**Driverless reach truck for chilled and frozen warehouses**

**Who needs it and why**
- Operators of pallet stores who can't staff cold night shifts.
- It takes pallets from floor to rack by itself. A person must also be able to sit aboard and drive it.

**Loads and lift**
- 1,400 kg at a 600 mm load centre, up to 4,000 mm
- 1,000 kg at the top shelf, 6,200 mm
- Pallets from 1,000 × 1,000 to 1,200 × 1,200 mm, with fork pockets 90 mm high
- Forks reset themselves anywhere from 350 to 640 mm over their outsides

**Size and mass**
- Length with forks: 2,900 mm at most
- Width: 1,600 mm at most
- Height with the forks down: 3,800 mm at most, for the doorways
- Rear swing about the middle of the load axle: 1,850 mm at most
- Mass with battery: 3,500 kg at most, for upper floors

**Duty**
- Travel empty at 1.8 m/s
- Lift the full load at 0.3 m/s
- Work 5.5 h between charges

**Site**
- Down to −20 °C, with condensation at the doors
- Existing 48 V, 300 A chargers touch the truck's flank with two poles, 104 mm apart and 179 mm above the floor

**Standards**
- Stability to ISO 22915-3, on its 4% stacking slope
- Driverless safety to ISO 3691-4

**Making it**
- 300 trucks a year
- The maker is a steel fabricator with a small machine shop. It has no press shop for large panels, and final assembly relies on a crane and hand tools.

The designer's answer:

**What a pallet held out at height asks**

The full load weighs 1,400 × 9.81 = 13.7 kN. At 600 mm it puts 8.2 kN m on the forks. Tipping is worst with that load reached out and raised on a 4% slope. The drive wheel is loaded most when the truck is empty and drawn back, at an estimated 20 kN. I size traction for 5 t gross.

**Reach at the floor, not at the forks**

A scissors at the forks would let the mast stand still. Fully out, the load would then hang 794 + 570 = 1,364 mm ahead of the rails instead of 794 mm, and the mast would lean 1.7 times as far under it. So the whole mast moves. The price is that its own 1.2 t goes forward too, and ballast has to balance it.

The stroke is 570 mm. Drawn back, the fork face is 196 mm behind the load axle; reached out, it is 374 mm ahead. The carriage runs on four rollers in two facing channels, 150 × 54 × 18 mm. The rollers are 793 mm apart. With the load and about 1.2 t of mast, the front ones carry (13.7 × 1,684 + 12 × 850) / 793 / 2 = 21 kN each.

The load wheels stand 79 mm outside the channels' backs and twist them. A 6 mm folded side and a sole plate close each leg into a box.

One 50/30 cylinder moves the mast. On the slope, 2.6 t needs about 1.5 kN including rolling drag. The cylinder pulls 15 kN at 119 bar.

**6.2 m of lift through a 3.8 m doorway**

Two frames of this build would reach 50 + 2,581 + 2,162 = 4,793 mm. Stretched to the doorway's limit they gain twice 370 mm, which is still only 5,533 mm. Three frames reach 50 + 2,581 + 4,324 = 6,955 mm and stand 3,430 mm high when closed.

The rails are S355 channels, 170 × 50 × 14 mm. The load bends each outer rail by 13.7 × 0.794 / 2 = 5.4 kN m, or 39 MPa before lean and own weight. Every roller stub holds a bronze plug that takes side load on the rail's web.

A 70 mm ram lifts the carriage first. Two 50 mm rams then raise the frames. Both sets have nearly the same area, so 39 l/min gives about 330 mm/s at the forks in either stage. They work at 88 and 106 bar behind a 125 bar relief. A poppet valve keeps the staging rams shut until the free lift has ended.

**Forks that tilt, shift and spread**

The fork carrier hangs on a 60 mm shaft. It slides along the shaft to shift and swings with it to tilt. The load's moment there is 13.7 × 0.662 = 9.1 kN m. Over a 205 mm lever the tilt cylinder must push 44 kN for the load alone, which its 63 mm bore gives at 142 bar.

Shifting under load meets about 42 kN of bearing force. At a friction of 0.15 that is 6 kN, against the cylinder's 12 kN. Each spread cylinder gives 5.2 kN to move an empty 54 kg fork.

**One wheel drives, steers and stops**

One central 330 × 140 mm wheel needs no differential and can turn 90 degrees either way. Rolling drag of 2% and a 4% slope ask 2.9 kN at 5 t, or 490 N m at the wheel. The 7 kW motor and 20:1 gearbox give 550 N m continuously. The 60 N m brake gives 1,200 N m at the wheel.

Turning the wheel on the spot takes about 0.7 × 20 kN × 35 mm = 490 N m. The 0.6 kW gearmotor gives 900 N m through a 117:20 gear pair. A four-point slewing ring carries the unit under a 25 mm plate. Two pads, 18 mm above the floor at the rear corners, catch the truck if it leans.

**Weight that earns its place**

The 750 kg lithium battery lies across the truck behind the mast. The rear bumper is solid steel, 150 mm high and about 190 kg. More blocks sit in the rear corners and in the rear of the legs.

**Power, cold and moving lines**

The battery holds 48 V × 560 Ah = 26.9 kWh. Battery, control box and navigation lidar are heated, and the oil is a low-temperature grade. The inverters share a finned aluminium plate with a fan.

An energy chain under the battery takes hoses and cable across the reach stroke. They then climb beside the staging rams and pass over pulleys of 60 mm line radius to the free-lift ram and the carriage.

**People near it**

A safety scanner under the rear bumper covers the rear and part of the flanks. Contact edges run round the bumper and along each leg as far as the load wheel. Two stop channels cut the inverters, valves and brake. No safety scanner faces the forks, so forks first the truck is held to 0.3 m/s.

**Three hundred a year from plate**

Most pieces are laser-cut, flame-cut or sawn S355 and S235, folded where needed and welded. The outer covers curve in one direction only, so they are rolled without dies. Hood and console have double curves and 3 degrees of draft for vacuum forming in ABS. The HDPE tank is rotomoulded. Of the pieces made for this truck, only the small fan cowl is injection-moulded. Wheel hubs are cast in ductile iron.

Accuracy goes where it is needed. The drive plate's three seats are cut in one set-up after welding. Mast and reach carriage are two large weldments, so up to six 1 mm shims a side fill the gap. Their 25 mm dowel holes are reamed together on the truck. Each dowel takes an estimated 38 kN under braking, or 77 MPa.

**Building and servicing**

Leg ballast goes in before the boxes are closed. The drive unit comes up from below, and the reach carriage rolls in from the front. The mast's outer frame is craned on, shimmed, screwed and dowelled. The staging rams, the moving frames and the fork carriage are lowered in from above. Battery, seat, console and control box follow. Oil and filter are reached through a floor hatch. The battery comes out sideways and needs another truck to draw it.

**Against the brief**

Two changes below aren't in the model that follows: a rear end set further back, and front scanners. Both hold up its release.

- 1,400 kg at 600 mm to 4,000 mm: lift met, at 88 and 106 bar under the 125 bar relief. Strength isn't shown: fatigue of the mast's welds, and of the tilt shaft at its screw seats, has to be worked out before release. The rating also rests on the stability test below. The controller allows it up to 4,150 mm: the shelf's height, 90 mm for the fork pocket and 60 mm to lift the pallet clear.
- 1,000 kg at 6,200 mm: likewise. From 4,150 mm the controller's limit falls evenly to 1,000 kg at 6,350 mm, and it lifts no higher.
- Pallets and pockets: pockets met, with 45 mm blades in 90 mm; the blade tops come down to 50 mm. Pallets 1,200 mm deep: met. Behind one of 1,000 mm the forks stand out 1,150 − 1,000 = 150 mm. The buyer must say whether the racks have that room; if not, the forks must be shorter.
- Fork setting: met, 316 to 710 mm.
- Length: met, 2,605 mm from the fork tips to the visor over the rear lidar.
- Width: met, 1,450 mm over the lamps.
- Height: met, 3,430 mm.
- Rear swing: met, 1,675 mm at the visor and 1,612 mm at the bumper's edge.
- Mass: missed. The pieces add up to an estimated 3,590 kg, which the specification states. The ballast holds the stability, so it can't simply go. The battery and all behind it must move back by up to 150 mm, to a swing of 1,825 mm and a length of 2,755 mm, so that less ballast does the same work. How far has to be worked out: at least 90 kg must go net of the longer legs, which the scales must confirm, and the aisle grows wider.
- Travel at 1.8 m/s: met with the drive wheel leading, 2.0 m/s. Missed forks first: 0.3 m/s. For 1.8 m/s there too, each leg needs a safety scanner at its front; its place and its view past forks and load have to be worked out. Steered past 20 degrees, the truck stays at 0.3 m/s either way. With the drive wheel 1.3 m behind the load axle, 1.8 m/s at full lock would whip it through a quarter turn in 1.57 × 1.3 / 1.8 = 1.1 s.
- Lift at 0.3 m/s: met by sizing, 0.33 m/s.
- 5.5 h of work: to be tested. The battery allows a mean of 4.9 kW if run flat; the truck's mean draw, heaters included, must be set against that first.
- Charger contacts: met, at 104 mm pitch and 179 mm height.
- −20 °C and condensation: to be tested.
- ISO 22915-3: to be tested. With 1,400 kg allowed up to 4,500 mm and 1,100 kg at 6,955 mm I estimate tipping at 4.1%, which is almost no reserve. The controller's lower limits take 350 mm off the full load's height and nothing off its forward pull, so the rear end set further back must add reserve too. What both give has to be worked out before the test.
- ISO 3691-4: to be tested.
- Driver aboard: met for seat, pedals and wheel. The overhead guard's strength under a falling load is still to be calculated, then tested to ISO 6055.
- Making it: met without a press shop, as the large panels are rolled or vacuum-formed. Crane and hand tools: missed at the battery, which slides in under a welded shelf. It needs a roller stand level with its bars, which the crane can load. The hours for 300 trucks a year aren't counted yet.

The raised mast is soft sideways, by an estimated 130 mm per kN at full height. This stays open: its effect on stability and on placing pallets must be calculated before release, and the rails or ties stiffened as far as that asks. The load switch sits between the forks and must come off before they can be changed.

design.py (build123d, millimetres) builds the pieces and their assembly, and ends with product, the parts list, where each made piece names the folder of its shop programs. Its other words: bodies: what moves as one, the first standing still; joins: how the copies of a body hold; joints: a tree, each at 0 in the pose drawn; flexible: thin and springy; stops: copies that meet at the end of a range; loops: pins that close a linkage; couples: gears, screws, belts and cables; rolls: how it runs on the floor; cables: drawn only; order: each copy with the way it comes from, and how far; show: about six seconds of the product at work; along: threaded on before the wire is fixed; prop: only held or worked on; carries: the load of its use; yearly: how many are made in a year; spec: the ratings, loads, sizes and flows of such a product; drives: what moves each axis; tools: tool points with their payload; unit: two parts of one bought reducer or screw. Part 1 of 6:

FILE: design.py
"""Driverless moving-mast reach truck, 1400 kg at 600 mm. x = 0 on the load axle, the forks point to -x, the console is on the near side (-y)."""

import math
from functools import cache

from build123d import *


CUT, SIDES = Mode.SUBTRACT, (-1, 1)
UP, DOWN, NEAR, FAR, FRONT, REAR = Rot(0, 0, 0), Rot(180, 0, 0), Rot(90, 0, 0), Rot(-90, 0, 0), Rot(0, -90, 0), Rot(0, 90, 0)
OUT = {-1: NEAR, 1: FAR}

# ISO metric coarse threads, medium clearance holes, and (across, height) of heads and nuts
PITCH = {3: 0.5, 4: 0.7, 5: 0.8, 6: 1, 8: 1.25, 10: 1.5, 12: 1.75, 16: 2, 20: 2.5}
CLEAR = {3: 3.4, 4: 4.5, 5: 5.5, 6: 6.6, 8: 9, 10: 11, 12: 13.5, 16: 17.5, 20: 22}
CAP_HEAD = {3: (5.5, 3), 4: (7, 4), 5: (8.5, 5), 6: (10, 6), 8: (13, 8), 10: (16, 10), 12: (18, 12), 16: (24, 16), 20: (30, 20)}
BUTTON_HEAD = {4: (7.6, 2.2), 5: (9.5, 2.75), 6: (10.5, 3.3), 8: (14, 4.4), 10: (17.5, 5.5)}
NUT = {12: (18, 10.8), 16: (24, 14.8), 20: (30, 18)}
CLINCH, COUNTERBORE = {4: (5.4, 7.9), 5: (6.4, 8.7)}, {6: (11, 6), 12: (20, 12.5)}  # self-clinching nuts: hole and body; for ISO 4762 heads: across and deep
CIRCLIP = {25: (23.9, 1.2, 1.3, 3), 30: (28.6, 1.5, 1.6, 3.5), 45: (42.5, 1.75, 1.85, 4.7)}  # DIN 471: groove, ring thickness, groove width, ring width
PANEL_HOLE, PANEL_THREAD, SENSOR_PITCH = 22.3, 22, 1  # IEC 60947-5-1 buttons and lamps; IEC 60947-5-2 sensors M12 x 1

# ---- Strokes, and the pose
REACH, FREE_LIFT, STAGE_LIFT, SHIFT, TILT_DOWN, TILT_UP, STEER = 570, 2581, 2162, 50, 3, 4, 90
FORK_LOW, FORK_Z, STAGE_UP = 50, 2450, 105
FREE_UP = FORK_Z - FORK_LOW - 2 * STAGE_UP
PLATE, SLAB, HEAVY, GAP = 25, 40, 50, 4  # laser-cut plate and two flame-cut ones; air between frames that pass each other

# ---- Mast: x of its plates counts from the rails' rear face, heights are those of the closed mast
MAST_X, RAIL_DEEP, RAIL_WIDE, RAIL_WALL = 475, 170, 50, 14
RAIL_X = MAST_X - RAIL_DEEP / 2
OUTER_Y = 400
MIDDLE_Y = OUTER_Y - RAIL_WIDE - GAP
INNER_Y = MIDDLE_Y - RAIL_WIDE - GAP
CARRIAGE_Y = INNER_Y - RAIL_WIDE - GAP
RAIL_FOOT, OUTER_TOP, MIDDLE_TOP, INNER_TOP = 110, 3405, 3315, 3430
MIDDLE_ROLLERS, INNER_ROLLERS, SLING_HOLE = (190, 1130), (190, 1040), (22, 3370)
DOUBLER, HEAD_DOUBLER_Z, TIE_DOUBLER_Z = 6, 2936, (2262, 2450)
RING_IN, RING_OUT, LOWER_RING_Z, UPPER_RING_Z = OUTER_Y + DOUBLER, 446, 2968, 3112
RING_POST, TIE_RELIEF = (182, 270, 110), (180, 222, 305)  # x, y, width; x and span in y of the way for chain and hoses
SLANT, SLANT_AT, SLANT_LONG, SLANT_BEAM = 30, (-160, 2400), 385, 42
PAD, PAD_WIDE, PAD_Z = 18, 140, (270, 690)
MAST_BOLTS = [(x, z) for x in (-35, 35) for z in (310, 450, 590)]
MAST_DOWELS, DOWEL = (310, 590), (25, 45)  # the dowels take the mast's moment, 38 kN each when braking with the load up; their holes are match-reamed on the truck, and they are set with retaining compound
SHIM, SHIMS = 1, 3  # a side takes from none to six, as the two weldments come out
RAM_X, RAM_Y, RAM_FOOT_Z, FOOT_TIE = 63, 374, 635, (83, 12, 120)  # foot tie: x, thickness, height; it stays 12 off the battery with the reach piston bottomed
STAGE_RAM = (60, 50, 45, 2605, 100)  # tube, bore, rod, barrel length, gland
FREE_RAM = (80, 70, 60, 1430, 70)  # it lifts at 88 bar and the staging rams at 106; the stage valve shuts these off until the free lift has ended
FREE_X, FREE_FOOT_Z, CROSSHEAD_Z, CROSSHEAD_WIDE = 27, 240, 1745, 88
MID_TIE_Z, TOP_TIE_Z, CARRIAGE_STOP_Z = 1505, 3150, 3370
CHEEK_Y, CHEEK_T, SHEAVE_X, SHEAVE_Z, HEAD_DEEP, HEAD_BEAM = 307, 30, 103, 3242, 197, (20, 65)
CHAIN_DEEP, CHAIN_WIDE, TREAD_R = 18.1, 27.4, 50  # leaf chain BL634 (ISO 4347 LH1234) over plates and pins; the tread is 5.2 pitches across, where the standard asks 5
CHAIN_R, SHEAVE_WIDE, SHEAVE_RIM, SHEAVE_FLANGE = TREAD_R + round(CHAIN_DEEP / 2), 42, 140, 5  # the chain's back lies 2 under the rim, and 4 or more off every guard and tie
SHEAVE_BEARING, SHEAVE_RACE = (55, 34), 40  # SL04 5006: outside and width, and the inner ring's outside
CHAIN_GUARD, GUARD_AT, GUARD_SCREWS, GUARD_GAP, CROSSHEAD_GUARD = (100, 115, 6), (120, 280), (70, 42), 3, (30, 24, 4)  # the last: half its top, flap, thickness
PULLEY_WIDE, PULLEY_FLANGE, HOSE, LIFT_HOSE, HOSE_PITCH, SPACE = 40, 4, 13, 17, 14, 0.5  # thermoplastic mast hoses SAE 100R18, 210 bar: DN6 bends to R32 and DN10 to R51
HOSE_R, HOSE_BEND, MAST_CABLE = 60, 55, 9  # the lines' radius on the pulleys and elsewhere
RISER_XS, RISER_Y, RISER_LINES = (521, 541), 327, {-1: (LIFT_HOSE, MAST_CABLE), 1: (HOSE, HOSE)}  # the lines rise beside the staging rams, outside all that moves
RISER_CLAMP_ZS, RISER_CLAMP, HEAD_CLAMP = (900, 1450, 2000, 2550), (3, 25), (148, 212, 40, 24, 197, 22)  # wall and height; front, rear, width, height, x and pitch of its screws
STAGE_CHAIN_Y = CHEEK_Y - SPACE - SHEAVE_WIDE / 2
STAGE_PULLEY_Y = CHEEK_Y - 2 * SPACE - SHEAVE_WIDE - PULLEY_WIDE / 2
FREE_CHAIN_Y = CROSSHEAD_WIDE / 2 + SPACE + SHEAVE_WIDE / 2
FREE_PULLEY_Y = CROSSHEAD_WIDE / 2 + 2 * SPACE + SHEAVE_WIDE + PULLEY_WIDE / 2
ANCHOR_STUD, ANCHOR_HEAD, ANCHOR_LIFT = 140, 50, 65  # each anchor draws in by 50, so a chain by 100: 3% of a stage chain and 5% of a free one
LOWER_RING = [(225, 330, 90), (170, RING_OUT, 60), (-125, RING_OUT), (-160, 420), (-160, RING_IN), (6, RING_IN), (6, 327), (120, 327, 8), (120, 264), (TIE_RELIEF[0], 264, 8),
    (TIE_RELIEF[0], TIE_RELIEF[1], 10), (160, TIE_RELIEF[1] - 20, 20)]
UPPER_RING = [(212, 330, 90), (160, RING_OUT, 60), (-125, RING_OUT), (-160, 420), (-160, RING_IN), (165, RING_IN, 80), (165, TIE_RELIEF[2] + 15), (TIE_RELIEF[0], TIE_RELIEF[2], 10),
    (TIE_RELIEF[0], TIE_RELIEF[1], 10), (165, TIE_RELIEF[1] - 15, 20)]
HEAD_PLATE = [(HEAD_DEEP, 330, 60), (120, 412, 40), (5, 412), (5, MIDDLE_Y), (0, MIDDLE_Y), (0, CHEEK_Y), (HEAD_DEEP - HEAD_BEAM[0], CHEEK_Y, 6)]
CHEEK = [(0, -162), (55, -162), (120, -40, 40), (HEAD_DEEP, -20), *((x, MIDDLE_TOP - PLATE - SHEAVE_Z) for x in (HEAD_DEEP, 0))]  # about the sheave's height
INNER_FOOT_PLAN = [(68, CHEEK_Y - 2, 10), (GAP, CHEEK_Y - 2), (GAP, INNER_Y + 2), (0, INNER_Y - 2)]  # its ends stand clear of the middle rails
MID_TIE = [(115, 150, 20), (30, 216, 10), (30, INNER_Y), (0, INNER_Y), (0, 236), (4, 230)]
TOP_TIE = [(140, 170, 20), (30, 216, 10), (30, INNER_Y), (0, INNER_Y), (0, 236), (4, 230), (4, 145, 8), (103, 140, 10)]
MIDDLE_FOOT = [(28, 290, 30), (18, 322), (0, 322), (0, INNER_Y + 6), (GAP, INNER_Y + 2)]  # it passes 12 or more ahead of every hose and clamp of the outer frame, and inside the lower tie
ROLLER_BORE, ROLLER_SEAT, ROLLER_RING, ROLLER_PLAY, STUB_SPIGOT = 45, 6, 26, 0.25, 24
ROLLER_TIP = GAP + RAIL_WIDE - RAIL_WALL - ROLLER_PLAY
ROLLER_FACE, WEAR_PLUG, PLUG_THREAD, PLUG_KEY, PLUG_LOCK = ROLLER_TIP - 3, (32, 7), (16, 20), 8, 12  # a plug in each stub bears on the web, and the roller clears it by 3
PIN, SHEAVE_PIN, PIN_HEAD = 25, 30, (4.5, 5)  # the head: its rim and its height
LUG, LUG_GAP, LUG_REACH, LUG_R, EYE_WIDE = 15, 33, 35, 28, 30

# ---- Legs and reach carriage
SLED_Y = OUTER_Y + PAD + SHIMS * SHIM + PLATE
LEG_IN, LEG_OUT, LEG_Z, LEG_TOP, LEG_WALL, LEG_SKIN = SLED_Y + GAP, 638, 90, 240, 18, 6
LEG_WEB, LEG_MID, LEG_HIGH = LEG_IN + RAIL_WIDE - RAIL_WALL + LEG_WALL, (LEG_Z + LEG_TOP) / 2, LEG_TOP - LEG_Z
LEG_NOSE, LEG_END, LEG_SIDE_X, LEG_RETURN, END_STOP = -140, 1400, (156, 1318), 50, 20
LEG_SOLE, LEG_BEND, LEG_CAP = LEG_OUT - LEG_WEB - LEG_RETURN, 10, 10
REACH_ROLLER_D, MAST_ROLLER_D = LEG_HIGH - 2 * LEG_WALL - 2 * ROLLER_PLAY, RAIL_DEEP - 2 * RAIL_WALL - 2 * ROLLER_PLAY
REACH_ROLLERS = (LEG_NOSE + REACH_ROLLER_D / 2 + REACH, 1280)
BUFFER, SLED_Z, SLED_X, SLED_NOSE_X, DECK = 50, (102, 228), (329, 568), 567, (940, 15, 200)  # deck: rear edge, thickness, top
SLED_HOLES = {14: (542, 368), 10: (542, 320)}
SLED_NOSE, REACH_Y, REACH_Z, REACH_CYLINDER = 20, -300, 145, (60, 50, 30)
REACH_PINS = (SLED_NOSE_X + SLED_NOSE + LUG_REACH, LEG_END - LUG_REACH)
LOOP_Y, LOOP_X, LOOP_ENDS, LOOP_WIDE, LOOP_HIGH = 350, 1060, (740, 925), 96, 28  # the energy chain: its middle, its bend's centre, its fixed and its moving bracket, its section
CHAIN_TRAY = (600, 1110, 125, 5, 30)  # front, rear, inner edge, thickness, lip
STAGE_VALVE, STAGE_COIL, DECK_HOLE = (60, 90), (38, 62), 44
WHEEL_D, WHEEL_WIDE, WHEEL_Y, HUB_D = 300, 100, 533, 256
AXLE_FLANGE, AXLE_PCD, AXLE_SEAT, AXLE_THREAD = (112, 14), 88, 40, 35
BEARING = (40, 80, 19.75, 18, 16)  # 30208: bore, outside, width, inner ring, outer ring
HUB_SEATS, HUB_SEAT, HUB_DISH, HUB_HOLE = (29.75, 50), 80, 10, (20, 80)  # the rim steps down where its two set-ups meet
FENDER_R, FENDER, FENDER_IN = 162, 6, 470
BUMPER_R, BUMPER_CORNER, BUMPER_X, EDGE_STRIP, WHEEL_ROOM = 1592, 150, 1320, (20, 36), 195
SCANNER_NOTCH, SCANNER_Z, SCANNER_WEDGE = (1522, 76), 160, (78, 40, 48, 15, 3)  # the hood: length, half width, height, slope, thickness
CROSS_IN, BUMPER_BOLTS = {-1: 200, 1: 260}, [(372, 125), (372, 205)]
TIP_PAD, TIP_PAD_FOOT, PAD_BLADE = (1385, 560, 80, 72), 25, (90, 70, 12)  # x, y, diameter, drop; the blade: its length above and below, its thickness
LEG_STRIP, LEG_STRIP_X, LEG_STRIP_SCREWS = (1146, 42, 3), 743, (8, 150, 30)  # the screws: count, pitch, height on the strip
LEG_EDGE_HIGH, SCANNER_AXIS = 22, 33
CHARGER_X, CHARGER_Z, CONTACT_PITCH = 1030, 179, 104
BALLAST_X, BALLAST_END, PUMP_ROOM = {-1: 1376, 1: 1110}, 570, (1245, 104)  # front edges, the near one's outer end, and the far one's slot for the pump
LEG_BALLAST, LEG_BALLAST_PITCH, LEG_BALLASTS = (120, 130), LEG_HIGH + 5, {-1: 4, 1: 1}  # width and height, pitch, count; the far leg also holds the charging cables

# ---- Body: its skin runs from the far side round the rear to the near side; s counts from the corner's start
BULK_X, BULK, BULK_TOP = 946, 15, 1098
HALF, CORNER_X, CORNER_R, CORNER_TURN, CORNER_FLAT, SKIN, GUARD = 635, 1295, 140, 77, 15, 2, 10
CORNER_LONG = math.radians(CORNER_TURN) * CORNER_R
REAR_R = (HALF - CORNER_R - CORNER_FLAT * math.sin(math.radians(CORNER_TURN))) / math.cos(math.radians(CORNER_TURN)) + CORNER_R
REAR_LONG, POST_END = math.radians(90 - CORNER_TURN) * REAR_R, CORNER_LONG + CORNER_FLAT
RIM = ((CORNER_LONG, CORNER_R), (CORNER_FLAT, 0), (2 * REAR_LONG, REAR_R), (CORNER_FLAT, 0), (CORNER_LONG, CORNER_R))
RIM_MID, RIM_FRONT, INSIDE = POST_END + REAR_LONG, BULK_X - CORNER_X, SKIN + GUARD
POST_S, POST_SLOT, ROOF_LOW, ROOF_Z, ROOF = -13, (40, 112, 1505, 1918), 1990, 2092, 6
PANEL_TOP = {-1: (1152, -165, 1098), 1: (1262, -115, 1215)}  # height, end of the straight, height at the post
SERVICE_WINDOW = (-295, -45, 500, 860)
VENT, VENT_PITCH, GUARD_VENTS = (84, 14), (98, 30), (-198, 1138)
COVER_Z, COVER_TOP, FLOOR_Z, FLOOR = 243, 1100, 497, 5
NEAR_SWEEP = [(RIM_FRONT, COVER_TOP), (-226, 1078), (-101, 990), (-30, 895), (POST_S, 825)]
NEAR_DIP = [(POST_S, 631), (-2, 586), (25, 545), (70, 513), (130, 499), (200, 496), (320, 496), (480, 496), (RIM_MID + 5, 496)]
FAR_SWEEP = [(RIM_FRONT - 5, COVER_TOP), (-230, 1084), (-130, 1035), (15, 930), (195, 742), (300, 642), (400, 565), (505, 516), (600, 498), (RIM_MID + 5, 496)]
COVER_SCREWS = [(-322, 280), (-322, 660), (-322, 1050), (-25, 280), (260, 465), (470, 465), (690, 465)]
BROW_X, BROW_LEAN, BROW_RISE, BROW_R, BROW_TAIL = 1055, 28, 33, 152, 20
BROW = ((math.pi / 2 * BROW_R, BROW_R), (2 * (HALF - BROW_R), 0), (math.pi / 2 * BROW_R, BROW_R))
BATTERY_X, BATTERY_Y, BATTERY_Z, BATTERY_BAR, KEEPER = (587, 929), 625, (300, 1090), (60, 30), 6
BAR_XS = (BATTERY_X[0] + 43, BULK_X - BULK - BATTERY_BAR[0] / 2)
HOOD_X, HOOD_HALF, HOOD_LOW, HOOD_HIGH, HOOD_SLOPE, HOOD_EDGE, SHELL, DRAFT, TRIM = 665, 633, 117, 287, (-200, 330), 18, 3, 3, 0.5
HOOD_DEEP, SHELF, HOOD_SCREW_YS, FAN_AT, FAN = BULK_X - HOOD_X, 5, (-560, -60, 560), (425, 92), (120, 25.4, 105)
HOOD_OVAL, HOOD_LOUVRES, HOOD_VENTS, HOOD_NOTCH = (430, 90, 110, 60), [(300, 95, 110), (305, 120, 90), (310, 145, 70), (315, 170, 50)], (-35, 45), (385, 595, 95)
HOOD_VENT, HOOD_VENT_PITCH = (70, 14), (84, 30)
HEAT_PLATE, FINS = (230, 950, 30, -115), (22, 2.5, 10)  # size and y of its middle; the fins' height, thickness and pitch
COWL, COWL_WALL, COWL_DRAFT, COWL_EARS = (130, -50, 158), 2, 0.75, (-85, 95)  # its length, and the rear and top of the fan's chamber
CONSOLE = [(-620, 640, 35), (-620, 1150, 40), (-465, 1150, 60), (-200, 1005, 36), (-235, 945, 36), (-500, 870, 200), (-530, 640, 35)]
CONSOLE_DEEP, CONSOLE_TAB, CONSOLE_WALL = 329, 22, 5
STOP_SHELF, STOP_STATION = (1310, 1385, -512, 1400, 5), (55, 68, 68)  # on the near post: front, rear, inner edge, underside, thickness
ROOF_BEAM_HOLES, CLIP_SPOTS = (-180, -75, 180, 290), [(462, 1935), (540, 1955), (462, 1425)]
BEARER, BEARER_XS, FLOOR_EDGE, FLOOR_SCREW_YS = (40, 5, 410), (966, 1390), -135, (-520, -165)
HATCH, HATCH_AT, MAT, MAT_RIBS = (420, 190, 3), (1210, -295), (370, 186, 2), (15, 24, 8, 2)  # the ribs: count, pitch, width, height
SEAT_Z, SEAT_BASE, SEAT_BASE_X, SEAT_AT, SEAT_SCREWS = 760, 4, 1434, (1205, 215), (300, 330)
CABINET_X, CABINET_Y, CABINET_Z, CABINET_SHEET, CABINET_LID, DOOR_Z = (1012, 1350), (445, 620), 1400, 2.5, 6, (1290, 1975)  # it ends flush with the seat's backrest
DOOR_X = (1014, 1278)
DOOR_INSERTS = {"Door pull": ((1230, 1885), (22, 100), 3), "Port cover": ((1230, 1415), (18, 96), 3), "Blanking plug": ((1230, 1528), (PANEL_HOLE, PANEL_HOLE), 0)}  # place, cut-out, its corners
DISPLAY_AT, DISPLAY = (1146, 1665), (200, 146, 192, 138)  # 7 inch panel and its cut-out
BUTTONS = {"stop": (1170, 1455), "key": (1175, 1528), "red": (1115, 1528), "green": (1060, 1528), "mode": (1110, 1462), "reset": (1060, 1462), "sounder": (1085, 1885)}
BOX_X, BOX_Y, BOX_HIGH, BOX_SHEET, BOX_FRAME, BOX_FLOOR, BOX_DOOR = (872, 1444), (-556, 100), 528, 2.5, 5, 6, 2
FOAM, GASKET, SPACER = 3, 2, (5.3, 10)  # the doors' sponge gasket, free and squeezed; a ring round each screw stops the squeeze
BOX_LONG, BOX_WIDE = BOX_X[1] - BOX_X[0], BOX_Y[1] - BOX_Y[0]
BOX_OPENING = (BOX_LONG - 64, BOX_HIGH - 68, 15)
LATCHES, HARNESS_HOLE = [(-199, 262), (195, 262)], Pos(90, 250, 0)
STAND_X, STAND_HIGH, STAND_HALF, CANOPY_X, LIDAR_X = (-208, -63), 165, 60, (-213, 110), 33
VISOR_Z, VISOR_DROP, VISOR_LONG, FRONT_CAMERA_Z = 195, 34, 245, 250
LAMP_X, SPOT_X, LAMP_Y, LAMP_TIP = 1037, 1213, 598, 725
BOARD, BOARD_HOLES, STANDOFF = (160, 100, 1.6), (150, 90), 8
SOCKETS = {"J1": (-64, -38), "J2": (30, -40), "J3": (-18, 40), "J4": (-62, 39), "J5": (-40, 40), "J7": (40, 40)}  # pin 1 of each, to the right of the board's middle and below it

# ---- Drive and steering
STEER_X, DRIVE_D, DRIVE_WIDE, DRIVE_RATIO, WHEEL_PCD = 1300, 330, 140, 20, 100
GEAR_Z, GEAR_WIDE, MODULE, RING_TEETH, PINION_TEETH, BACKLASH, GEAR_BORE = 371, 24, 3, 117, 20, 0.5, 160
PINION_Y, PINION_WIDE, PINION_BORE, KEY = MODULE * (RING_TEETH + PINION_TEETH) / 2, 40, 30, (8, 7, 36, 3.3)
SLEW, SLEW_STEP, SLEW_PCD, SLEW_PILOT, SPIGOT_PLAY = (160, 227, 295, 35), 5, (184, 270), 3, 0.05
DRIVE_PLATE_Z = GEAR_Z + GEAR_WIDE + SLEW_STEP + SLEW[3] - SLEW_PILOT
DECK_Z, GUSSET, MOTOR_SPIGOT, MOTOR_EAR = DRIVE_PLATE_Z + PLATE, 15, 230, 15
MOTOR, BRAKE, STEER_MOTOR = (200, 208), (165, 66.3, 145), (94, 280, 110, 50)  # the last: diameter, height, screw circle, spigot
PUMP_AT, PUMP_MOTOR, MOUNT, MOUNT_R, FLANGE = (1190, 445), (200, 255), (40, 30), 135, 10
LAY_Y, FIRST_STAGE, MOTOR_SHAFT = -100, 3.5, 25
TANK, TANK_WAIST, TANK_AT, TANK_EDGE, TANK_WALL = (376, 390, 224), 330, (1178, -417), 12, 5  # 28 l, filled with 25 of low-temperature oil HVLP 22; the rams take 14, which leaves the oil 85 deep
TRAY, STRAP, TANK_HOLE, TANK_STEM, TANK_HEAD = 6, (30, 3, 95), 30, 25, 24
FILTER_X, FILLER_X, FILLER_Y, OIL_OPENING = 1325, 1220, -290, (176, 80, 15)
SUCTION_AT, SUCTION_HOLE, SUCTION_STEM, SUCTION_HEAD, SUCTION_HOSE, INLET_Z = (1150, 283), 37, 32, (42, 27), 36, 411  # the hose is DN25: 1.3 m/s at 39 l/min
VALVE_AT, VALVE, GAUGE_PORT = (430, 550), (260, 100, 68), (14, 1.5, 12)  # ISO 6149 M14 x 1.5

# ---- Fork carriage: x and z count from the tilt shaft
PIVOT_X, PIVOT_UP, SHAFT, BUSH_D, BOSS_R = 258, 590, 60, 65, 44
SHAFT_PLAY, SHAFT_WASHER, DOG = 0.1, (76, 6), (12, 8.5, 6)  # the laden shaft slopes 0.12 across a bush, which has 0.15 of play; the set screws' thread, point and its length
FORK, FORK_FACE, FORK_TIP, FORK_TAPER, FORK_SPREAD = (1150, 100, 45), -62, 20, 600, (316, 710)
FORK_NOSE_PLAN, FORK_GROOVE, PHOTOCELL_SUNK = (70, 22), (75, -430, 6, 5), 4.5  # the nose: length, half width; the cable's groove: start, top, width, depth
FORK_BACK, FORK_Y, SPREAD = FORK_FACE + FORK[2], (FORK_SPREAD[1] - FORK[1]) / 2, (FORK_SPREAD[1] - FORK_SPREAD[0]) / 2
BAR, UPPER_BAR, CARRIER_HIGH, LIP, BAR_NOTCH = (740, 103, 30), 40, 407, (16, 13), 110  # ISO 2328 class 2A; 790 over its sides, the carrier shifts between the legs
BAR_LOW = -PIVOT_UP - FORK[2] + 76
BAR_TOP, BAR_BACK, UPPER_BACK, CARRIER_Y = BAR_LOW + CARRIER_HIGH, FORK_BACK + BAR[2], FORK_BACK + UPPER_BAR, BAR[0] / 2 + PLATE
CARRIAGE_ROLLERS, TOP_BEAM, CHAIN_BEAM = (-450, 50), (105, 182, -200), (142, 187, -510)  # beams: front, rear, underside
CARRIAGE_SIDE = [(0, BOSS_R), (70, 110, 20), (198, 110, 20), (198, -515, 10), (50, -515, 10), (50, -110, 60), (-20, -39)]
ARM_Y, PUSH_BAR, SLIDE_PAD = CARRIAGE_Y - PLATE - 1, (BAR_BACK + 5, -570, -460), (60, 4.8, 20)
TILT_ARM = [(30, 31), (86, -150, 80), (86, PUSH_BAR[1], 15), (PUSH_BAR[0], PUSH_BAR[1]), (PUSH_BAR[0], -450), (30, -435), (30, -90, 50), (-20, -39)]
CARRIER_SIDE = [(-BOSS_R, 0), (-30, -150, 40), (-66, -215, 20), (-66, -340, 10), (FORK_BACK, -400, 30), (FORK_BACK, BAR_LOW), (BAR_BACK, BAR_LOW), (UPPER_BACK, -300),
    (UPPER_BACK, -110, 60), (40, -18)]
TILT_PINS = ((150, TOP_BEAM[2] - LUG_REACH), (PUSH_BAR[0] + PLATE + LUG_REACH, -505))
TILT_LONG, TILT_CYLINDER = math.dist(*TILT_PINS), (73, 63, 35)
SHIFT_AT, SHIFT_LUG_Y, SHIFT_CYLINDER, KEEPER_Y = (56, -205), 75, (50, 40, 25), ARM_Y - PLATE - SHIFT - 3 - LUG / 2
SPREAD_X, SPREAD_Z, SPREAD_CYLINDER, FORK_LUG_PITCH, FORK_LUG_IN = 2, {1: -300, -1: -370}, (35, 25, 16), 50, 25
TRANSDUCER, TOP_BEAM_NOTCH = (14, 12), (168, 40, 134)  # the bar along a cylinder that reads its stroke; the way for sheaves and chains
BACKREST_X, BACKREST, BACKREST_Y, BACKREST_TOP, BACKREST_RAIL, BACKREST_BOLTS = -66, (40, 10), 520, 415, 55, (-322, -277)
BACKREST_BAR, BACKREST_BAR_YS, HOUSING = (30, 8), (-390, -130, 130, 390), (130, 110, 3, -260, 10)
HOUSING_COVER, HOUSING_SCREW_ZS = (2, 28), (20, 48, 222, 250)  # thickness and flange. The housing stays behind the fork face and inside the legs' width
HOUSING_WINDOW = (180, 76)
CAMERA_Z = 54  # its screws in the housing: with the forks down the camera passes over the wheel hood
FLAG = [(-62, 165), (-62, 195), (45, 195), (126, 110), (126, 35), (80, -8), (44, -8), (4, 36), (4, 165, 8)]
PALLET, PALLET_X, LOAD_HIGH = (1085, 1000, 31, 93), -484, 897


# ---- Sketches and features that several pieces share

def outline(points):
    """A face through (u, v) corners; a third number rounds that corner."""
    face = Face(Wire.make_polygon([p[:2] for p in points]))
    for p in points:
        if len(p) > 2:
            face = face.fillet_2d(p[2], [face.vertices().sort_by_distance((p[0], p[1], 0))[0]])
    return face if face.normal_at().Z > 0 else -face


def both_sides(points):
    """The corners of one half, and their mirror images across v = 0."""
    return points + [(p[0], -p[1], *p[2:]) for p in reversed(points) if p[1]]


def strip(points, t, r):
    """The section of a folded sheet, t thick about the line through points, with inner radius r."""
    spots = [Vector(*p) for p in points]
    ways = [(b - a).normalized() for a, b in zip(spots, spots[1:])]
    sides = []
    for off in (t / 2, -t / 2):
        lefts = [Vector(-w.Y, w.X) * off for w in ways]
        edges, here = [], spots[0] + lefts[0]
        for k, (u, v) in enumerate(zip(ways, ways[1:])):
            back = (r + t / 2) * math.tan(math.radians(u.get_angle(v)) / 2)
            start, end = spots[k + 1] - u * back + lefts[k], spots[k + 1] + v * back + lefts[k + 1]
            edges += [Edge.make_line(here, start), Edge.make_tangent_arc(start, u, end)]
            here = end
        sides.append([*edges, Edge.make_line(here, spots[-1] + lefts[-1])])
    face = Face(Wire([*sides[0], *sides[1], Edge.make_line(sides[0][0] @ 0, sides[1][0] @ 0), Edge.make_line(sides[0][-1] @ 1, sides[1][-1] @ 1)]))
    return face if face.normal_at().Z > 0 else -face


def rim(s, inset=0, z=0, side=1, path=RIM):
    """The point s along a skin of (length, radius) runs, inset from it."""
    spot, way = Vector(min(s, 0), HALF), 0
    for length, radius in (*path, (math.inf, 0)):
        run = max(0, min(s, length))
        turn = run / radius if radius else 0
        spot += Vector(math.cos(way + turn / 2), -math.sin(way + turn / 2)) * (2 * radius * math.sin(turn / 2) if radius else run)
        s, way = s - run, way + turn
    return Vector(spot.X - inset * math.sin(way), side * (spot.Y - inset * math.cos(way)), z)


def on_rim(s, z, side):
    """A place on the body's skin, z pointing out."""
    return Plane(rim(s, 0, z, side), x_dir=(0, 0, 1), z_dir=rim(s, -1, z, side) - rim(s, 0, z, side)).location


def rim_edges(s0, s1, inset, side=1, path=RIM):
    ends = [sum(length for length, _ in path[:k]) for k in range(len(path) + 1)]
    marks = [s0, *(s for s in ends if s0 + 0.01 < s < s1 - 0.01), s1]
    runs = [[rim(s, inset, 0, side, path) for s in (a, (a + b) / 2, b)] for a, b in zip(marks, marks[1:])]
    return [Edge.make_line(a, c) if ((a + c) / 2 - b).length < 1e-6 else Edge.make_three_point_arc(a, b, c) for a, b, c in runs]


def wall(s0, s1, inset, t, side=1, path=RIM):
    """The plan of a rolled wall along the skin."""
    ends = [Edge.make_line(rim(s, inset, 0, side, path), rim(s, inset + t, 0, side, path)) for s in (s0, s1)]
    face = Face(Wire([*ends, *rim_edges(s0, s1, inset, side, path), *rim_edges(s0, s1, inset + t, side, path)]))
    return face if face.normal_at().Z > 0 else -face


def plan(inset, front=RIM_FRONT):
    """The body's plan inside the skin, about the corners' x."""
    edges = rim_edges(front, 2 * RIM_MID - front, inset)
    return -Face(Wire([*edges, Edge.make_line(edges[-1] @ 1, edges[0] @ 0)]))


def beyond(points, reach, side=1, path=RIM):
    """What lies above (reach > 0) or below a line of (s, z) on a rolled wall; its face stands square to the wall, as a beam cuts it."""
    rails = [Edge.make_spline([rim(s, inset, z, side, path) for s, z in points], parameters=[s for s, _ in points]) for inset in (-8, 22)]
    return Solid.extrude(Face.make_surface_from_curves(*rails), (0, 0, reach))


def smooth(points, count=60):
    curve = Edge.make_spline([Vector(*p) for p in points])
    return [tuple(curve @ (k / count))[:2] for k in range(count + 1)]


def channel(deep, wide, t):
    """A rolled channel: its back on v = 0, its flanges toward +v."""
    return outline([(-deep / 2, 0), (deep / 2, 0), (deep / 2, wide), (deep / 2 - t, wide), (deep / 2 - t, t), (t - deep / 2, t), (t - deep / 2, wide), (-deep / 2, wide)])


def involute(teeth):
    """A spur gear of 20 degrees with a tooth on +x."""
    pitch = MODULE * teeth / 2
    base, root, tip = pitch * math.cos(math.radians(20)), pitch - 1.25 * MODULE, pitch + MODULE
    roll = lambda r: math.tan(math.acos(min(base / r, 1))) - math.acos(min(base / r, 1))
    half = lambda r: (math.pi * MODULE / 2 - BACKLASH / 2) / (2 * pitch) + roll(pitch) - roll(r)
    spot = lambda r, k, flank: Vector(r * math.cos(a := 2 * math.pi * k / teeth + flank * half(r)), r * math.sin(a))
    radii, edges = [max(base, root) + (tip - max(base, root)) * k / 5 for k in range(6)], []
    for k in range(teeth):
        edges += [Edge.make_spline([spot(r, k, flank) for r in radii]) for flank in SIDES]
        edges += [Edge.make_line(spot(root, k, flank), spot(base, k, flank)) for flank in SIDES if base > root]
        edges += [Edge.make_three_point_arc(*(spot(tip, k, flank) for flank in (-1, 0, 1))), Edge.make_three_point_arc(spot(root, k, 1), spot(root, k + 0.5, 0), spot(root, k + 1, -1))]
    return Face(Wire(edges))


def rod(d, z0, z1, mode=Mode.ADD):
    """A round feature along z at each current location."""
    add(Solid.make_cylinder(d / 2, z1 - z0, Plane.XY.offset(z0)), mode=mode)


def brick(x0, x1, y0, y1, z0, z1, r=0, mode=Mode.ADD):
    """A block at each current location, its edges rounded by r."""
    solid = Solid.make_box(x1 - x0, y1 - y0, z1 - z0, Plane((x0, y0, z0)))
    add(solid.fillet(r, solid.edges()) if r else solid, mode=mode)


def spun(profile, mode=Mode.ADD):
    """A feature revolved from (r, z) corners at each current location."""
    add(Solid.revolve(Plane.XZ * outline(profile), 360, Axis.Z), mode=mode)


def holes(spots, d, depth=None):
    with Locations(*spots):
        Hole(d / 2, depth)


def blind_threads(spots, m, depth, pitch=0):
    """Tapped blind holes: the thread at its major diameter, then the tap drill with its point."""
    core, end = round(m - (pitch or PITCH[m]), 1) / 2, depth + 3 * PITCH[m]
    with Locations(*spots):
        spun([(0, 0), (m / 2, 0), (m / 2, -depth), (core, -depth), (core, -end), (0, -end - 0.6 * core)], CUT)


def ring(pcd, count, z=0, start=0):
    return [Rot(0, 0, start + 360 * k / count) * Pos(pcd / 2, 0, z) for k in range(count)]


def behind(places, t):
    """Where nuts bear on the back of a sheet."""
    return [place * Pos(0, 0, -t) * DOWN for place in places]


def grid(x, y, z=0):
    """The corners of a rectangle about the origin; a side of 0 gives two places."""
    return [Pos(a, b, z) for a in sorted({-x / 2, x / 2}) for b in sorted({-y / 2, y / 2})]


def on(places, spots):
    return [place * spot for place in places for spot in spots]


def raised(places, z):
    return on(places, [Pos(0, 0, z)])


# ---- Turned profiles, (r, z)

def pin_profile(d, grip, seat=0):
    """A headed pin with a circlip groove after grip; its first seat mm are a press fit."""
    r, (groove, _, width, _), head, high = d / 2 - 0.02, CIRCLIP[d], d / 2 + PIN_HEAD[0], PIN_HEAD[1]
    tight = [(d / 2 + 0.035, 0), (d / 2 + 0.035, seat - 1), (r, seat)] if seat else [(r, 0)]
    return [(0, -high), (head - 1, -high), (head, 1 - high), (head, 0), *tight, (r, grip), (groove / 2, grip), (groove / 2, grip + width), (r, grip + width), (r, grip + 4),
        (r - 1, grip + 5), (0, grip + 5)]


CYLINDER_GRIP, STAGE_GRIP = 2 * LUG + LUG_GAP + 0.5, CHEEK_T + 3 * SPACE + SHEAVE_WIDE + PULLEY_WIDE
CROSSHEAD_GRIP = CROSSHEAD_WIDE + 2 * (3 * SPACE + SHEAVE_WIDE + PULLEY_WIDE)
STUB_CLIP = ROLLER_SEAT + ROLLER_RING
PLUG_SEAT, STUB_END = ROLLER_TIP - WEAR_PLUG[1], 38.5
STUB = [(STUB_SPIGOT / 2 - 1.1, -10), (STUB_SPIGOT / 2 - 0.1, -9), (STUB_SPIGOT / 2 - 0.1, 0), (29, 0), (29, ROLLER_SEAT), (ROLLER_BORE / 2, ROLLER_SEAT),
    (ROLLER_BORE / 2, STUB_CLIP), (CIRCLIP[45][0] / 2, STUB_CLIP), (CIRCLIP[45][0] / 2, STUB_CLIP + CIRCLIP[45][2]), (ROLLER_BORE / 2, STUB_CLIP + CIRCLIP[45][2]),
    (ROLLER_BORE / 2, STUB_END - 1), (ROLLER_BORE / 2 - 1, STUB_END)]
STUB_BORE = [(WEAR_PLUG[0] / 2 + 0.5, STUB_END), (WEAR_PLUG[0] / 2 + 0.5, PLUG_SEAT - 2), (PLUG_THREAD[0] / 2, PLUG_SEAT - 2)]  # the plug can be drawn in by 1.25
PLUG = [(PLUG_THREAD[0] / 2 - 1.5, -PLUG_THREAD[1]), (PLUG_THREAD[0] / 2, 1.5 - PLUG_THREAD[1]), (PLUG_THREAD[0] / 2, -4), (PLUG_THREAD[0] / 2 - 1.5, -4), (PLUG_THREAD[0] / 2 - 1.5, 0),
    (WEAR_PLUG[0] / 2, 0), (WEAR_PLUG[0] / 2, WEAR_PLUG[1] - 1), (WEAR_PLUG[0] / 2 - 1, WEAR_PLUG[1])]
HUB_AT = WHEEL_Y - LEG_WEB
AXLE_SHOULDER, AXLE_NUT_Z = HUB_AT + HUB_SEATS[0] - BEARING[2], HUB_AT + HUB_SEATS[1] + BEARING[2]
AXLE_END = AXLE_NUT_Z + 11.25
AXLE = [(0, -15), (PIN / 2 - 1.02, -15), (PIN / 2 - 0.02, -14), (PIN / 2 - 0.02, 0), (AXLE_FLANGE[0] / 2, 0), (AXLE_FLANGE[0] / 2, AXLE_FLANGE[1] - 1),
    (AXLE_FLANGE[0] / 2 - 1, AXLE_FLANGE[1]), (25, AXLE_FLANGE[1]), (25, AXLE_SHOULDER - 1),
        (24, AXLE_SHOULDER), (AXLE_SEAT / 2, AXLE_SHOULDER), (AXLE_SEAT / 2, AXLE_NUT_Z - 6), (AXLE_SEAT / 2 - 1, AXLE_NUT_Z - 5), (AXLE_THREAD / 2 - 1.2, AXLE_NUT_Z - 5),
        (AXLE_THREAD / 2 - 1.2, AXLE_NUT_Z - 1),
        (AXLE_THREAD / 2, AXLE_NUT_Z - 1), (AXLE_THREAD / 2, AXLE_END - 1), (AXLE_THREAD / 2 - 1, AXLE_END), (0, AXLE_END)]
HUB_R, HUB_BORE, HUB_FLOOR = HUB_D / 2 - 0.03, BEARING[1] / 2 - 0.04, WHEEL_WIDE - HUB_DISH
HUB_POCKET = [(58, 0), (63, 66, 10), (108, 72, 10), (113, 0)]
HUB = [(HUB_BORE + 1, 0), *HUB_POCKET, (HUB_R - 1, 0), (HUB_R, 1), (HUB_R, HUB_SEAT), (HUB_R - 1, HUB_SEAT + 1), (HUB_R - 1, WHEEL_WIDE), (118, WHEEL_WIDE), (52, HUB_FLOOR),
    (HUB_BORE + 1, HUB_FLOOR), (HUB_BORE, HUB_FLOOR - 1),
       (HUB_BORE, HUB_SEATS[1]), (35, HUB_SEATS[1]), (35, HUB_SEATS[0]), (HUB_BORE, HUB_SEATS[0]), (HUB_BORE, 1)]
SHEAVE_BORE, GROOVE_R = SHEAVE_BEARING[0] - 0.03, HOSE_R - LIFT_HOSE / 2
SLIDE_PAD_PROFILE = [(0, -12), (SLIDE_PAD[2] / 2 - 1, -12), (SLIDE_PAD[2] / 2 + 0.06, -11), (SLIDE_PAD[2] / 2 + 0.06, 0), (SLIDE_PAD[0] / 2, 0),
    (SLIDE_PAD[0] / 2, SLIDE_PAD[1] - 1), (SLIDE_PAD[0] / 2 - 1, SLIDE_PAD[1]), (0, SLIDE_PAD[1])]
SHAFT_LONG = 2 * (CARRIER_Y + SHIFT + 3)
TIP_PAD_OUTSIDE = [(TIP_PAD[2] / 2, 0), (TIP_PAD[2] / 2, TIP_PAD_FOOT - 6), (TIP_PAD[2] / 2 - 6, TIP_PAD_FOOT)]


# ---- Places: first the datums of the assemblies, then holes in the coordinates of their pieces

BODY, OUTER = Pos(CORNER_X, 0, 0), Pos(MAST_X, 0, 0)
MIDDLE, INNER = Pos(MAST_X, 0, STAGE_UP), Pos(MAST_X, 0, 2 * STAGE_UP)
PIVOT, KINGPIN = Pos(PIVOT_X, 0, FORK_Z + PIVOT_UP), Pos(STEER_X, 0, 0)
HOOD = Pos(HOOD_X + HOOD_DEEP / 2, 0, BULK_TOP)
BOX = Pos(sum(BOX_X) / 2, sum(BOX_Y) / 2, ROOF_Z)
BROW_AT = Pos(BROW_X, 0, ROOF_LOW) * Rot(0, -BROW_LEAN, 0) * Rot(0, 0, 180) * Pos(BROW_TAIL, 0, 0)
CROSSHEAD = INNER * Pos(FREE_X, 0, CROSSHEAD_Z + FREE_UP / 2)


def rails(y, up):
    return [Pos(RAIL_X, side * y, RAIL_FOOT + up) * Rot(0, 0, 90 + 90 * side) for side in SIDES]


def clevis(pin, turn):
    """The two lugs of a cylinder's pin; turn points their nose away from their base."""
    return [pin * Pos(0, side * (LUG_GAP + LUG) / 2, 0) * Rot(0, turn, 0) for side in SIDES]


def console_face(k, depth, along=0.5):
    """A place on the drafted side between the console's corners k and k + 1."""
    a, b = (Vector(0, *CONSOLE[i][:2]) for i in (k, k + 1))
    out, lean = Vector(0, a.Z - b.Z, b.Y - a.Y).normalized(), math.tan(math.radians(DRAFT))
    return Plane(a + (b - a) * along + Vector(depth, 0, 0) - out * depth * lean, x_dir=Vector(1, 0, 0) - out * lean, z_dir=out + Vector(lean, 0, 0)).location


LEG_CAPS = [Pos(LEG_SIDE_X[0] + LEG_CAP / 2, side * LEG_WEB, LEG_MID) * Rot(0, 0, 90 - 90 * side) for side in SIDES]
LEG_BALLAST_PLACES = [Pos(LEG_SIDE_X[1] - (k + 0.5) * LEG_BALLAST_PITCH, side * (LEG_WEB + LEG_BALLAST[0] / 2), LEG_MID) * Plane.YZ.location
    for side in SIDES for k in range(LEG_BALLASTS[side])]
AXLES = [Pos(0, side * LEG_WEB, WHEEL_D / 2) * OUT[side] for side in SIDES]
AXLE_HOLES, HUBS = ring(AXLE_PCD, 4, 0, 45), raised(AXLES, HUB_AT)
WHEEL_BEARINGS = on(HUBS, [Pos(0, 0, HUB_SEATS[0]) * DOWN, Pos(0, 0, HUB_SEATS[1])])
END_STOPS = [Pos(LEG_NOSE, side * (LEG_IN + LEG_WEB) / 2, LEG_MID) * FRONT * Rot(0, 0, 90 - 90 * side) for side in SIDES]
END_STOP_HOLES = on([Pos(0, -LEG_WALL / 2, 0)], grid(LEG_HIGH - LEG_WALL, 0))  # in the flanges, in line with the roller
BUMPER_HOLES = [Pos(LEG_END + PLATE, side * y, z) * FRONT for side in SIDES for y, z in BUMPER_BOLTS]
BUFFERS = [Pos(LEG_END, side * (SLED_Y - PLATE / 2), LEG_MID) * FRONT for side in SIDES]
PAD_TURN = math.degrees(math.atan2(TIP_PAD[1], TIP_PAD[0] - SCANNER_NOTCH[0] - SCANNER_AXIS))
PAD_BLADES = [Pos(TIP_PAD[0], side * TIP_PAD[1], LEG_Z) * Rot(0, 0, side * PAD_TURN) * DOWN for side in SIDES]
TIP_PADS = raised(PAD_BLADES, TIP_PAD[3] - TIP_PAD_FOOT)
SCANNER, SCANNER_HOLES = Pos(SCANNER_NOTCH[0], 0, SCANNER_Z) * REAR, grid(0, 46)
SCANNER_HOOD, SCANNER_HOOD_HOLES = Pos(1542, 0, LEG_TOP), grid(0, 124)
CHARGER, CHARGER_HOLES, CONTACTS = Pos(CHARGER_X, LEG_OUT, CHARGER_Z) * FAR, grid(220, 0), grid(CONTACT_PITCH, 0)
LEG_STRIPS = [Pos(LEG_STRIP_X, side * LEG_OUT, LEG_Z) * Rot(0, 0, 90 + 90 * side) * NEAR for side in SIDES]
LEG_STRIP_HOLES = [Pos((k - (LEG_STRIP_SCREWS[0] - 1) / 2) * LEG_STRIP_SCREWS[1], LEG_STRIP_SCREWS[2], 0) for k in range(LEG_STRIP_SCREWS[0])]
KEEPERS = [Pos(0, side * (BATTERY_Y - KEEPER), LEG_TOP + BATTERY_BAR[1] / 2) * OUT[side] for side in SIDES]
REACH_JOINTS = [Pos(x, REACH_Y, REACH_Z) for x in REACH_PINS]
REACH_BARREL = REACH_JOINTS[1] * FRONT
REACH_STUBS = [Pos(x, side * SLED_Y, LEG_MID) * OUT[side] for side in SIDES for x in REACH_ROLLERS]
MIDDLE_STUBS = [Pos(RAIL_X, side * MIDDLE_Y, z + STAGE_UP) * OUT[side] for side in SIDES for z in MIDDLE_ROLLERS]
INNER_STUBS = [Pos(RAIL_X, side * INNER_Y, z + 2 * STAGE_UP) * OUT[side] for side in SIDES for z in INNER_ROLLERS]
CARRIAGE_STUBS = [PIVOT * Pos(RAIL_X - PIVOT_X, side * CARRIAGE_Y, z) * OUT[side] for side in SIDES for z in CARRIAGE_ROLLERS]
STUBS = REACH_STUBS + MIDDLE_STUBS + INNER_STUBS + CARRIAGE_STUBS
STAGE_RAMS = [OUTER * Pos(RAM_X, side * RAM_Y, RAM_FOOT_Z + PLATE) for side in SIDES]
RISER_CLAMPS = {side: [Pos(MAST_X + RAM_X, side * RAM_Y, z) for z in RISER_CLAMP_ZS] for side in SIDES}
HEAD_CLAMPS = [Pos(0, side * STAGE_PULLEY_Y, LOWER_RING_Z) for side in SIDES]
HEAD_CLAMP_HOLES = on([Pos(HEAD_CLAMP[4], 0, 0) * DOWN], grid(0, HEAD_CLAMP[5]))
STAGE_ROD_TOP = MIDDLE_TOP - 2 * PLATE - RAM_FOOT_Z
FREE_RAM_AT = INNER * Pos(FREE_X, 0, FREE_FOOT_Z)
STAGE_PINS = [MIDDLE * Pos(SHEAVE_X, side * (CHEEK_Y + CHEEK_T), SHEAVE_Z) * OUT[-side] for side in SIDES]
CROSSHEAD_PIN = CROSSHEAD * Pos(0, -CROSSHEAD_GRIP / 2, 0) * FAR
SHEAVES = [MIDDLE * Pos(SHEAVE_X, side * STAGE_CHAIN_Y, SHEAVE_Z) * FAR for side in SIDES] + [CROSSHEAD * Pos(0, side * FREE_CHAIN_Y, 0) * FAR for side in SIDES]
PULLEYS = [MIDDLE * Pos(SHEAVE_X, side * STAGE_PULLEY_Y, SHEAVE_Z) * FAR for side in SIDES] + [CROSSHEAD * Pos(0, side * FREE_PULLEY_Y, 0) * FAR for side in SIDES]
SPACER_WIDE = (SHEAVE_WIDE - SHEAVE_BEARING[1]) / 2 + SPACE
SHEAVE_SPACERS = on(SHEAVES, [Pos(0, 0, -SHEAVE_BEARING[1] / 2) * DOWN, Pos(0, 0, SHEAVE_BEARING[1] / 2)])
CHAIN_GUARDS = [Pos(GUARD_AT[0], side * GUARD_AT[1], MIDDLE_TOP) * Rot(0, 0, 90 - 90 * side) for side in SIDES]
CHAIN_GUARD_HOLES, CROSSHEAD_TOP, CROSSHEAD_HOLES = on([Pos(0, GUARD_SCREWS[1], 0)], grid(GUARD_SCREWS[0], 0)), SHEAVE_RIM / 2 + GUARD_GAP, grid(0, 50)
DOWELS = [Pos(RAIL_X, side * SLED_Y, z) * OUT[side] for side in SIDES for z in MAST_DOWELS]
CHAIN_EAR_X = MAST_X + FREE_X - CHAIN_R - PIVOT_X
ANCHOR_SEATS = [(datum * Pos(x, side * y, z), t) for datum, x, y, z, t in (
    (OUTER, SHEAVE_X + CHAIN_R, STAGE_CHAIN_Y, LOWER_RING_Z + SLAB, SLAB), (INNER, SHEAVE_X - CHAIN_R, STAGE_CHAIN_Y, FREE_FOOT_Z, HEAVY),
    (INNER, FREE_X + CHAIN_R, FREE_CHAIN_Y, MID_TIE_Z, HEAVY), (PIVOT, CHAIN_EAR_X, FREE_CHAIN_Y, CHAIN_BEAM[2] + SLAB, SLAB)) for side in SIDES]
ANCHORS = [seat * Pos(0, 0, ANCHOR_LIFT) for seat, _ in ANCHOR_SEATS]
MAST_LINES, LANE, CLAMP, CLAMP_HOLES = (HOSE, HOSE, LIFT_HOSE, MAST_CABLE), 20, (30, 120, LOOP_HIGH), grid(0, 104)
CLAMPS = [Pos(x, LOOP_Y, z) for x, z in zip(LOOP_ENDS, (LEG_Z, DECK[2]))]
STAGE_VALVE_AT, STAGE_VALVE_HOLES = Pos(780, 60, DECK[2]), grid(0, 72)
ENCODER, ENCODER_HOLES = (50, 56, 66), grid(0, 74)
FREE_WIRE_Y = -131  # the free lift's encoder stands straight under its wire's end, on the crosshead pin's head
STAGE_ENCODER, FREE_ENCODER, REACH_ENCODER = Pos(183, 130, LOWER_RING_Z + SLAB), Pos(32, FREE_WIRE_Y, MID_TIE_Z), Pos(LEG_END, 310, 180) * FRONT * Rot(0, 0, 90)
ENCODERS = [REACH_ENCODER, OUTER * STAGE_ENCODER, INNER * FREE_ENCODER]
TILT_JOINTS = [PIVOT * Pos(x, 0, z) for x, z in TILT_PINS]
TILT_BARREL = TILT_JOINTS[0] * Rot(0, math.degrees(math.atan2(TILT_PINS[1][0] - TILT_PINS[0][0], TILT_PINS[1][1] - TILT_PINS[0][1])), 0)
LUGS = clevis(REACH_JOINTS[1], 180) + clevis(REACH_JOINTS[0], 0) + clevis(TILT_JOINTS[0], 90) + clevis(TILT_JOINTS[1], 0)
CYLINDER_PINS = [joint * Pos(0, LUG_GAP / 2 + LUG, 0) * NEAR for joint in (*reversed(REACH_JOINTS), *TILT_JOINTS)]

PIN_CLIPS, SHEAVE_CLIPS = raised(CYLINDER_PINS, CYLINDER_GRIP), raised(STAGE_PINS, STAGE_GRIP) + raised([CROSSHEAD_PIN], CROSSHEAD_GRIP)
SHIFT_BARREL = PIVOT * Pos(SHIFT_AT[0], PLATE - ARM_Y, SHIFT_AT[1]) * FAR
SHIFT_LONG, SPREAD_LONG = ARM_Y - PLATE + SHIFT_LUG_Y, BAR[0] / 2 + FORK_Y - FORK_LUG_IN - PLATE / 2
SPREAD_BARRELS = [PIVOT * Pos(SPREAD_X, -side * BAR[0] / 2, SPREAD_Z[side]) * OUT[side] for side in SIDES]
FORK_BARS = [PIVOT * Pos(FORK_BACK, 0, BAR_TOP), PIVOT * Pos(FORK_BACK, 0, BAR_LOW) * DOWN]
FORKS = [PIVOT * Pos(0, side * FORK_Y, 0) for side in SIDES]
FORK_LUGS = [PIVOT * Pos(FORK_BACK, side * (FORK_Y - FORK_LUG_IN), SPREAD_Z[side]) for side in SIDES]
FORK_LUG_HOLES, FORK_LUG_EAR = on([REAR], grid(FORK_LUG_PITCH, 0)), 12
FORK_THREADS = [Pos(FORK_BACK, -side * FORK_LUG_IN, SPREAD_Z[side]) * spot for side in SIDES for spot in FORK_LUG_HOLES]
FORK_NOSE = Pos(FORK_FACE - FORK[0] + PHOTOCELL_SUNK, 0, -PIVOT_UP - FORK_TIP / 2) * FRONT
SHAFT_BUSHES = [PIVOT * Pos(0, side * (y - PLATE / 2), 0) * FAR for y in (CARRIAGE_Y, CARRIER_Y) for side in SIDES]
SLIDE_PADS = [Pos(PUSH_BAR[0], side * 130, (PUSH_BAR[1] + PUSH_BAR[2]) / 2) * FRONT for side in SIDES]
ARM_SET_SCREW = Pos(-BOSS_R, 0, 0) * FRONT
SHAFT_SCREWS = [Pos(-SHAFT / 2, side * (ARM_Y - PLATE / 2), 0) * FRONT for side in SIDES]
SHAFT_ENDS = [Pos(0, side * SHAFT_LONG / 2, 0) * OUT[side] for side in SIDES]
BACKREST_HOLES = [Pos(BACKREST_X + BACKREST[0] / 2, side * (CARRIER_Y + BACKREST[1]), z) * OUT[side] for side in SIDES for z in BACKREST_BOLTS]
HOUSING_AT = Pos(FORK_FACE + 2 * HOUSING_COVER[0] + HOUSING[0] / 2, BACKREST_Y + HOUSING[1] / 2, HOUSING[3])
HOUSING_HOLES = [Pos((HOUSING_COVER[1] - HOUSING[0]) / 2, HOUSING[1] / 2, z) * FAR for z in HOUSING_SCREW_ZS]
PALLET_CAMERA, CAMERA_HOLES = Pos(0, HOUSING[1] / 2 - HOUSING[2], CAMERA_Z) * FAR, on([Pos(-20, 0, 0)], grid(0, 28))
CARRIAGE_BLOCKS = [Pos(165, side * 138, CHAIN_BEAM[2] + SLAB) for side in SIDES]
BLOCK_HOLES, BLOCK_HIGH = grid(0, 70), 60

DRIVE_HUB = KINGPIN * Pos(0, 0, DRIVE_D / 2) * FAR
WHEEL_HOLES, WHEEL_DISC = ring(WHEEL_PCD, 5), (-30, -18)
SLEW_Z = GEAR_Z + GEAR_WIDE
INNER_RING_HOLES, OUTER_RING_HOLES, MOTOR_HOLES = ring(SLEW_PCD[0], 8), ring(SLEW_PCD[1], 8, 0, 22.5), ring(SLEW_PCD[1], 4, 0, 45)
DRIVE_MOTOR, STEER_MOTOR_AT = KINGPIN * Pos(0, 0, DECK_Z), KINGPIN * Pos(0, PINION_Y, DECK_Z)
BRAKE_AT, BRAKE_HOLES, STEER_HOLES = DRIVE_MOTOR * Pos(0, 0, MOTOR[1]), ring(BRAKE[2], 3), ring(STEER_MOTOR[2], 3, 0, 90)
PINION_Z = GEAR_Z + (GEAR_WIDE - PINION_WIDE) / 2
PINION_AT = KINGPIN * Pos(0, PINION_Y, PINION_Z) * Rot(0, 0, 180 / PINION_TEETH - 90)
ZERO_SWITCH = KINGPIN * Pos(-160, 0, DECK_Z)
MOUNTS = on([Pos(*PUMP_AT, DECK_Z)], ring(2 * MOUNT_R, 3))
PUMP_MOTOR_AT, PUMP_HOLES = Pos(*PUMP_AT, DECK_Z + MOUNT[1]), on([DOWN], grid(0, 106.4))  # SAE A, two bolts
VALVE_BLOCK, VALVE_HOLES = Pos(BULK_X, *VALVE_AT) * REAR, grid(76, 236)
TANK_PLACE = Pos(*TANK_AT, LEG_TOP + TRAY)
TANK_PORTS = [Pos(x - TANK_AT[0], FILLER_Y - TANK_AT[1], TANK[2]) for x in (FILTER_X, FILLER_X)]
SUCTION_PORT = Pos(SUCTION_AT[0] - TANK_AT[0], TANK[1] / 2, SUCTION_AT[1] - LEG_TOP - TRAY) * FAR
GAUGE_AT = Pos(20, 0, VALVE[2])
HATCH_PLACE, HATCH_HOLES = Pos(*HATCH_AT, FLOOR_Z + FLOOR), grid(HATCH[0] - 24, HATCH[1] - 24)
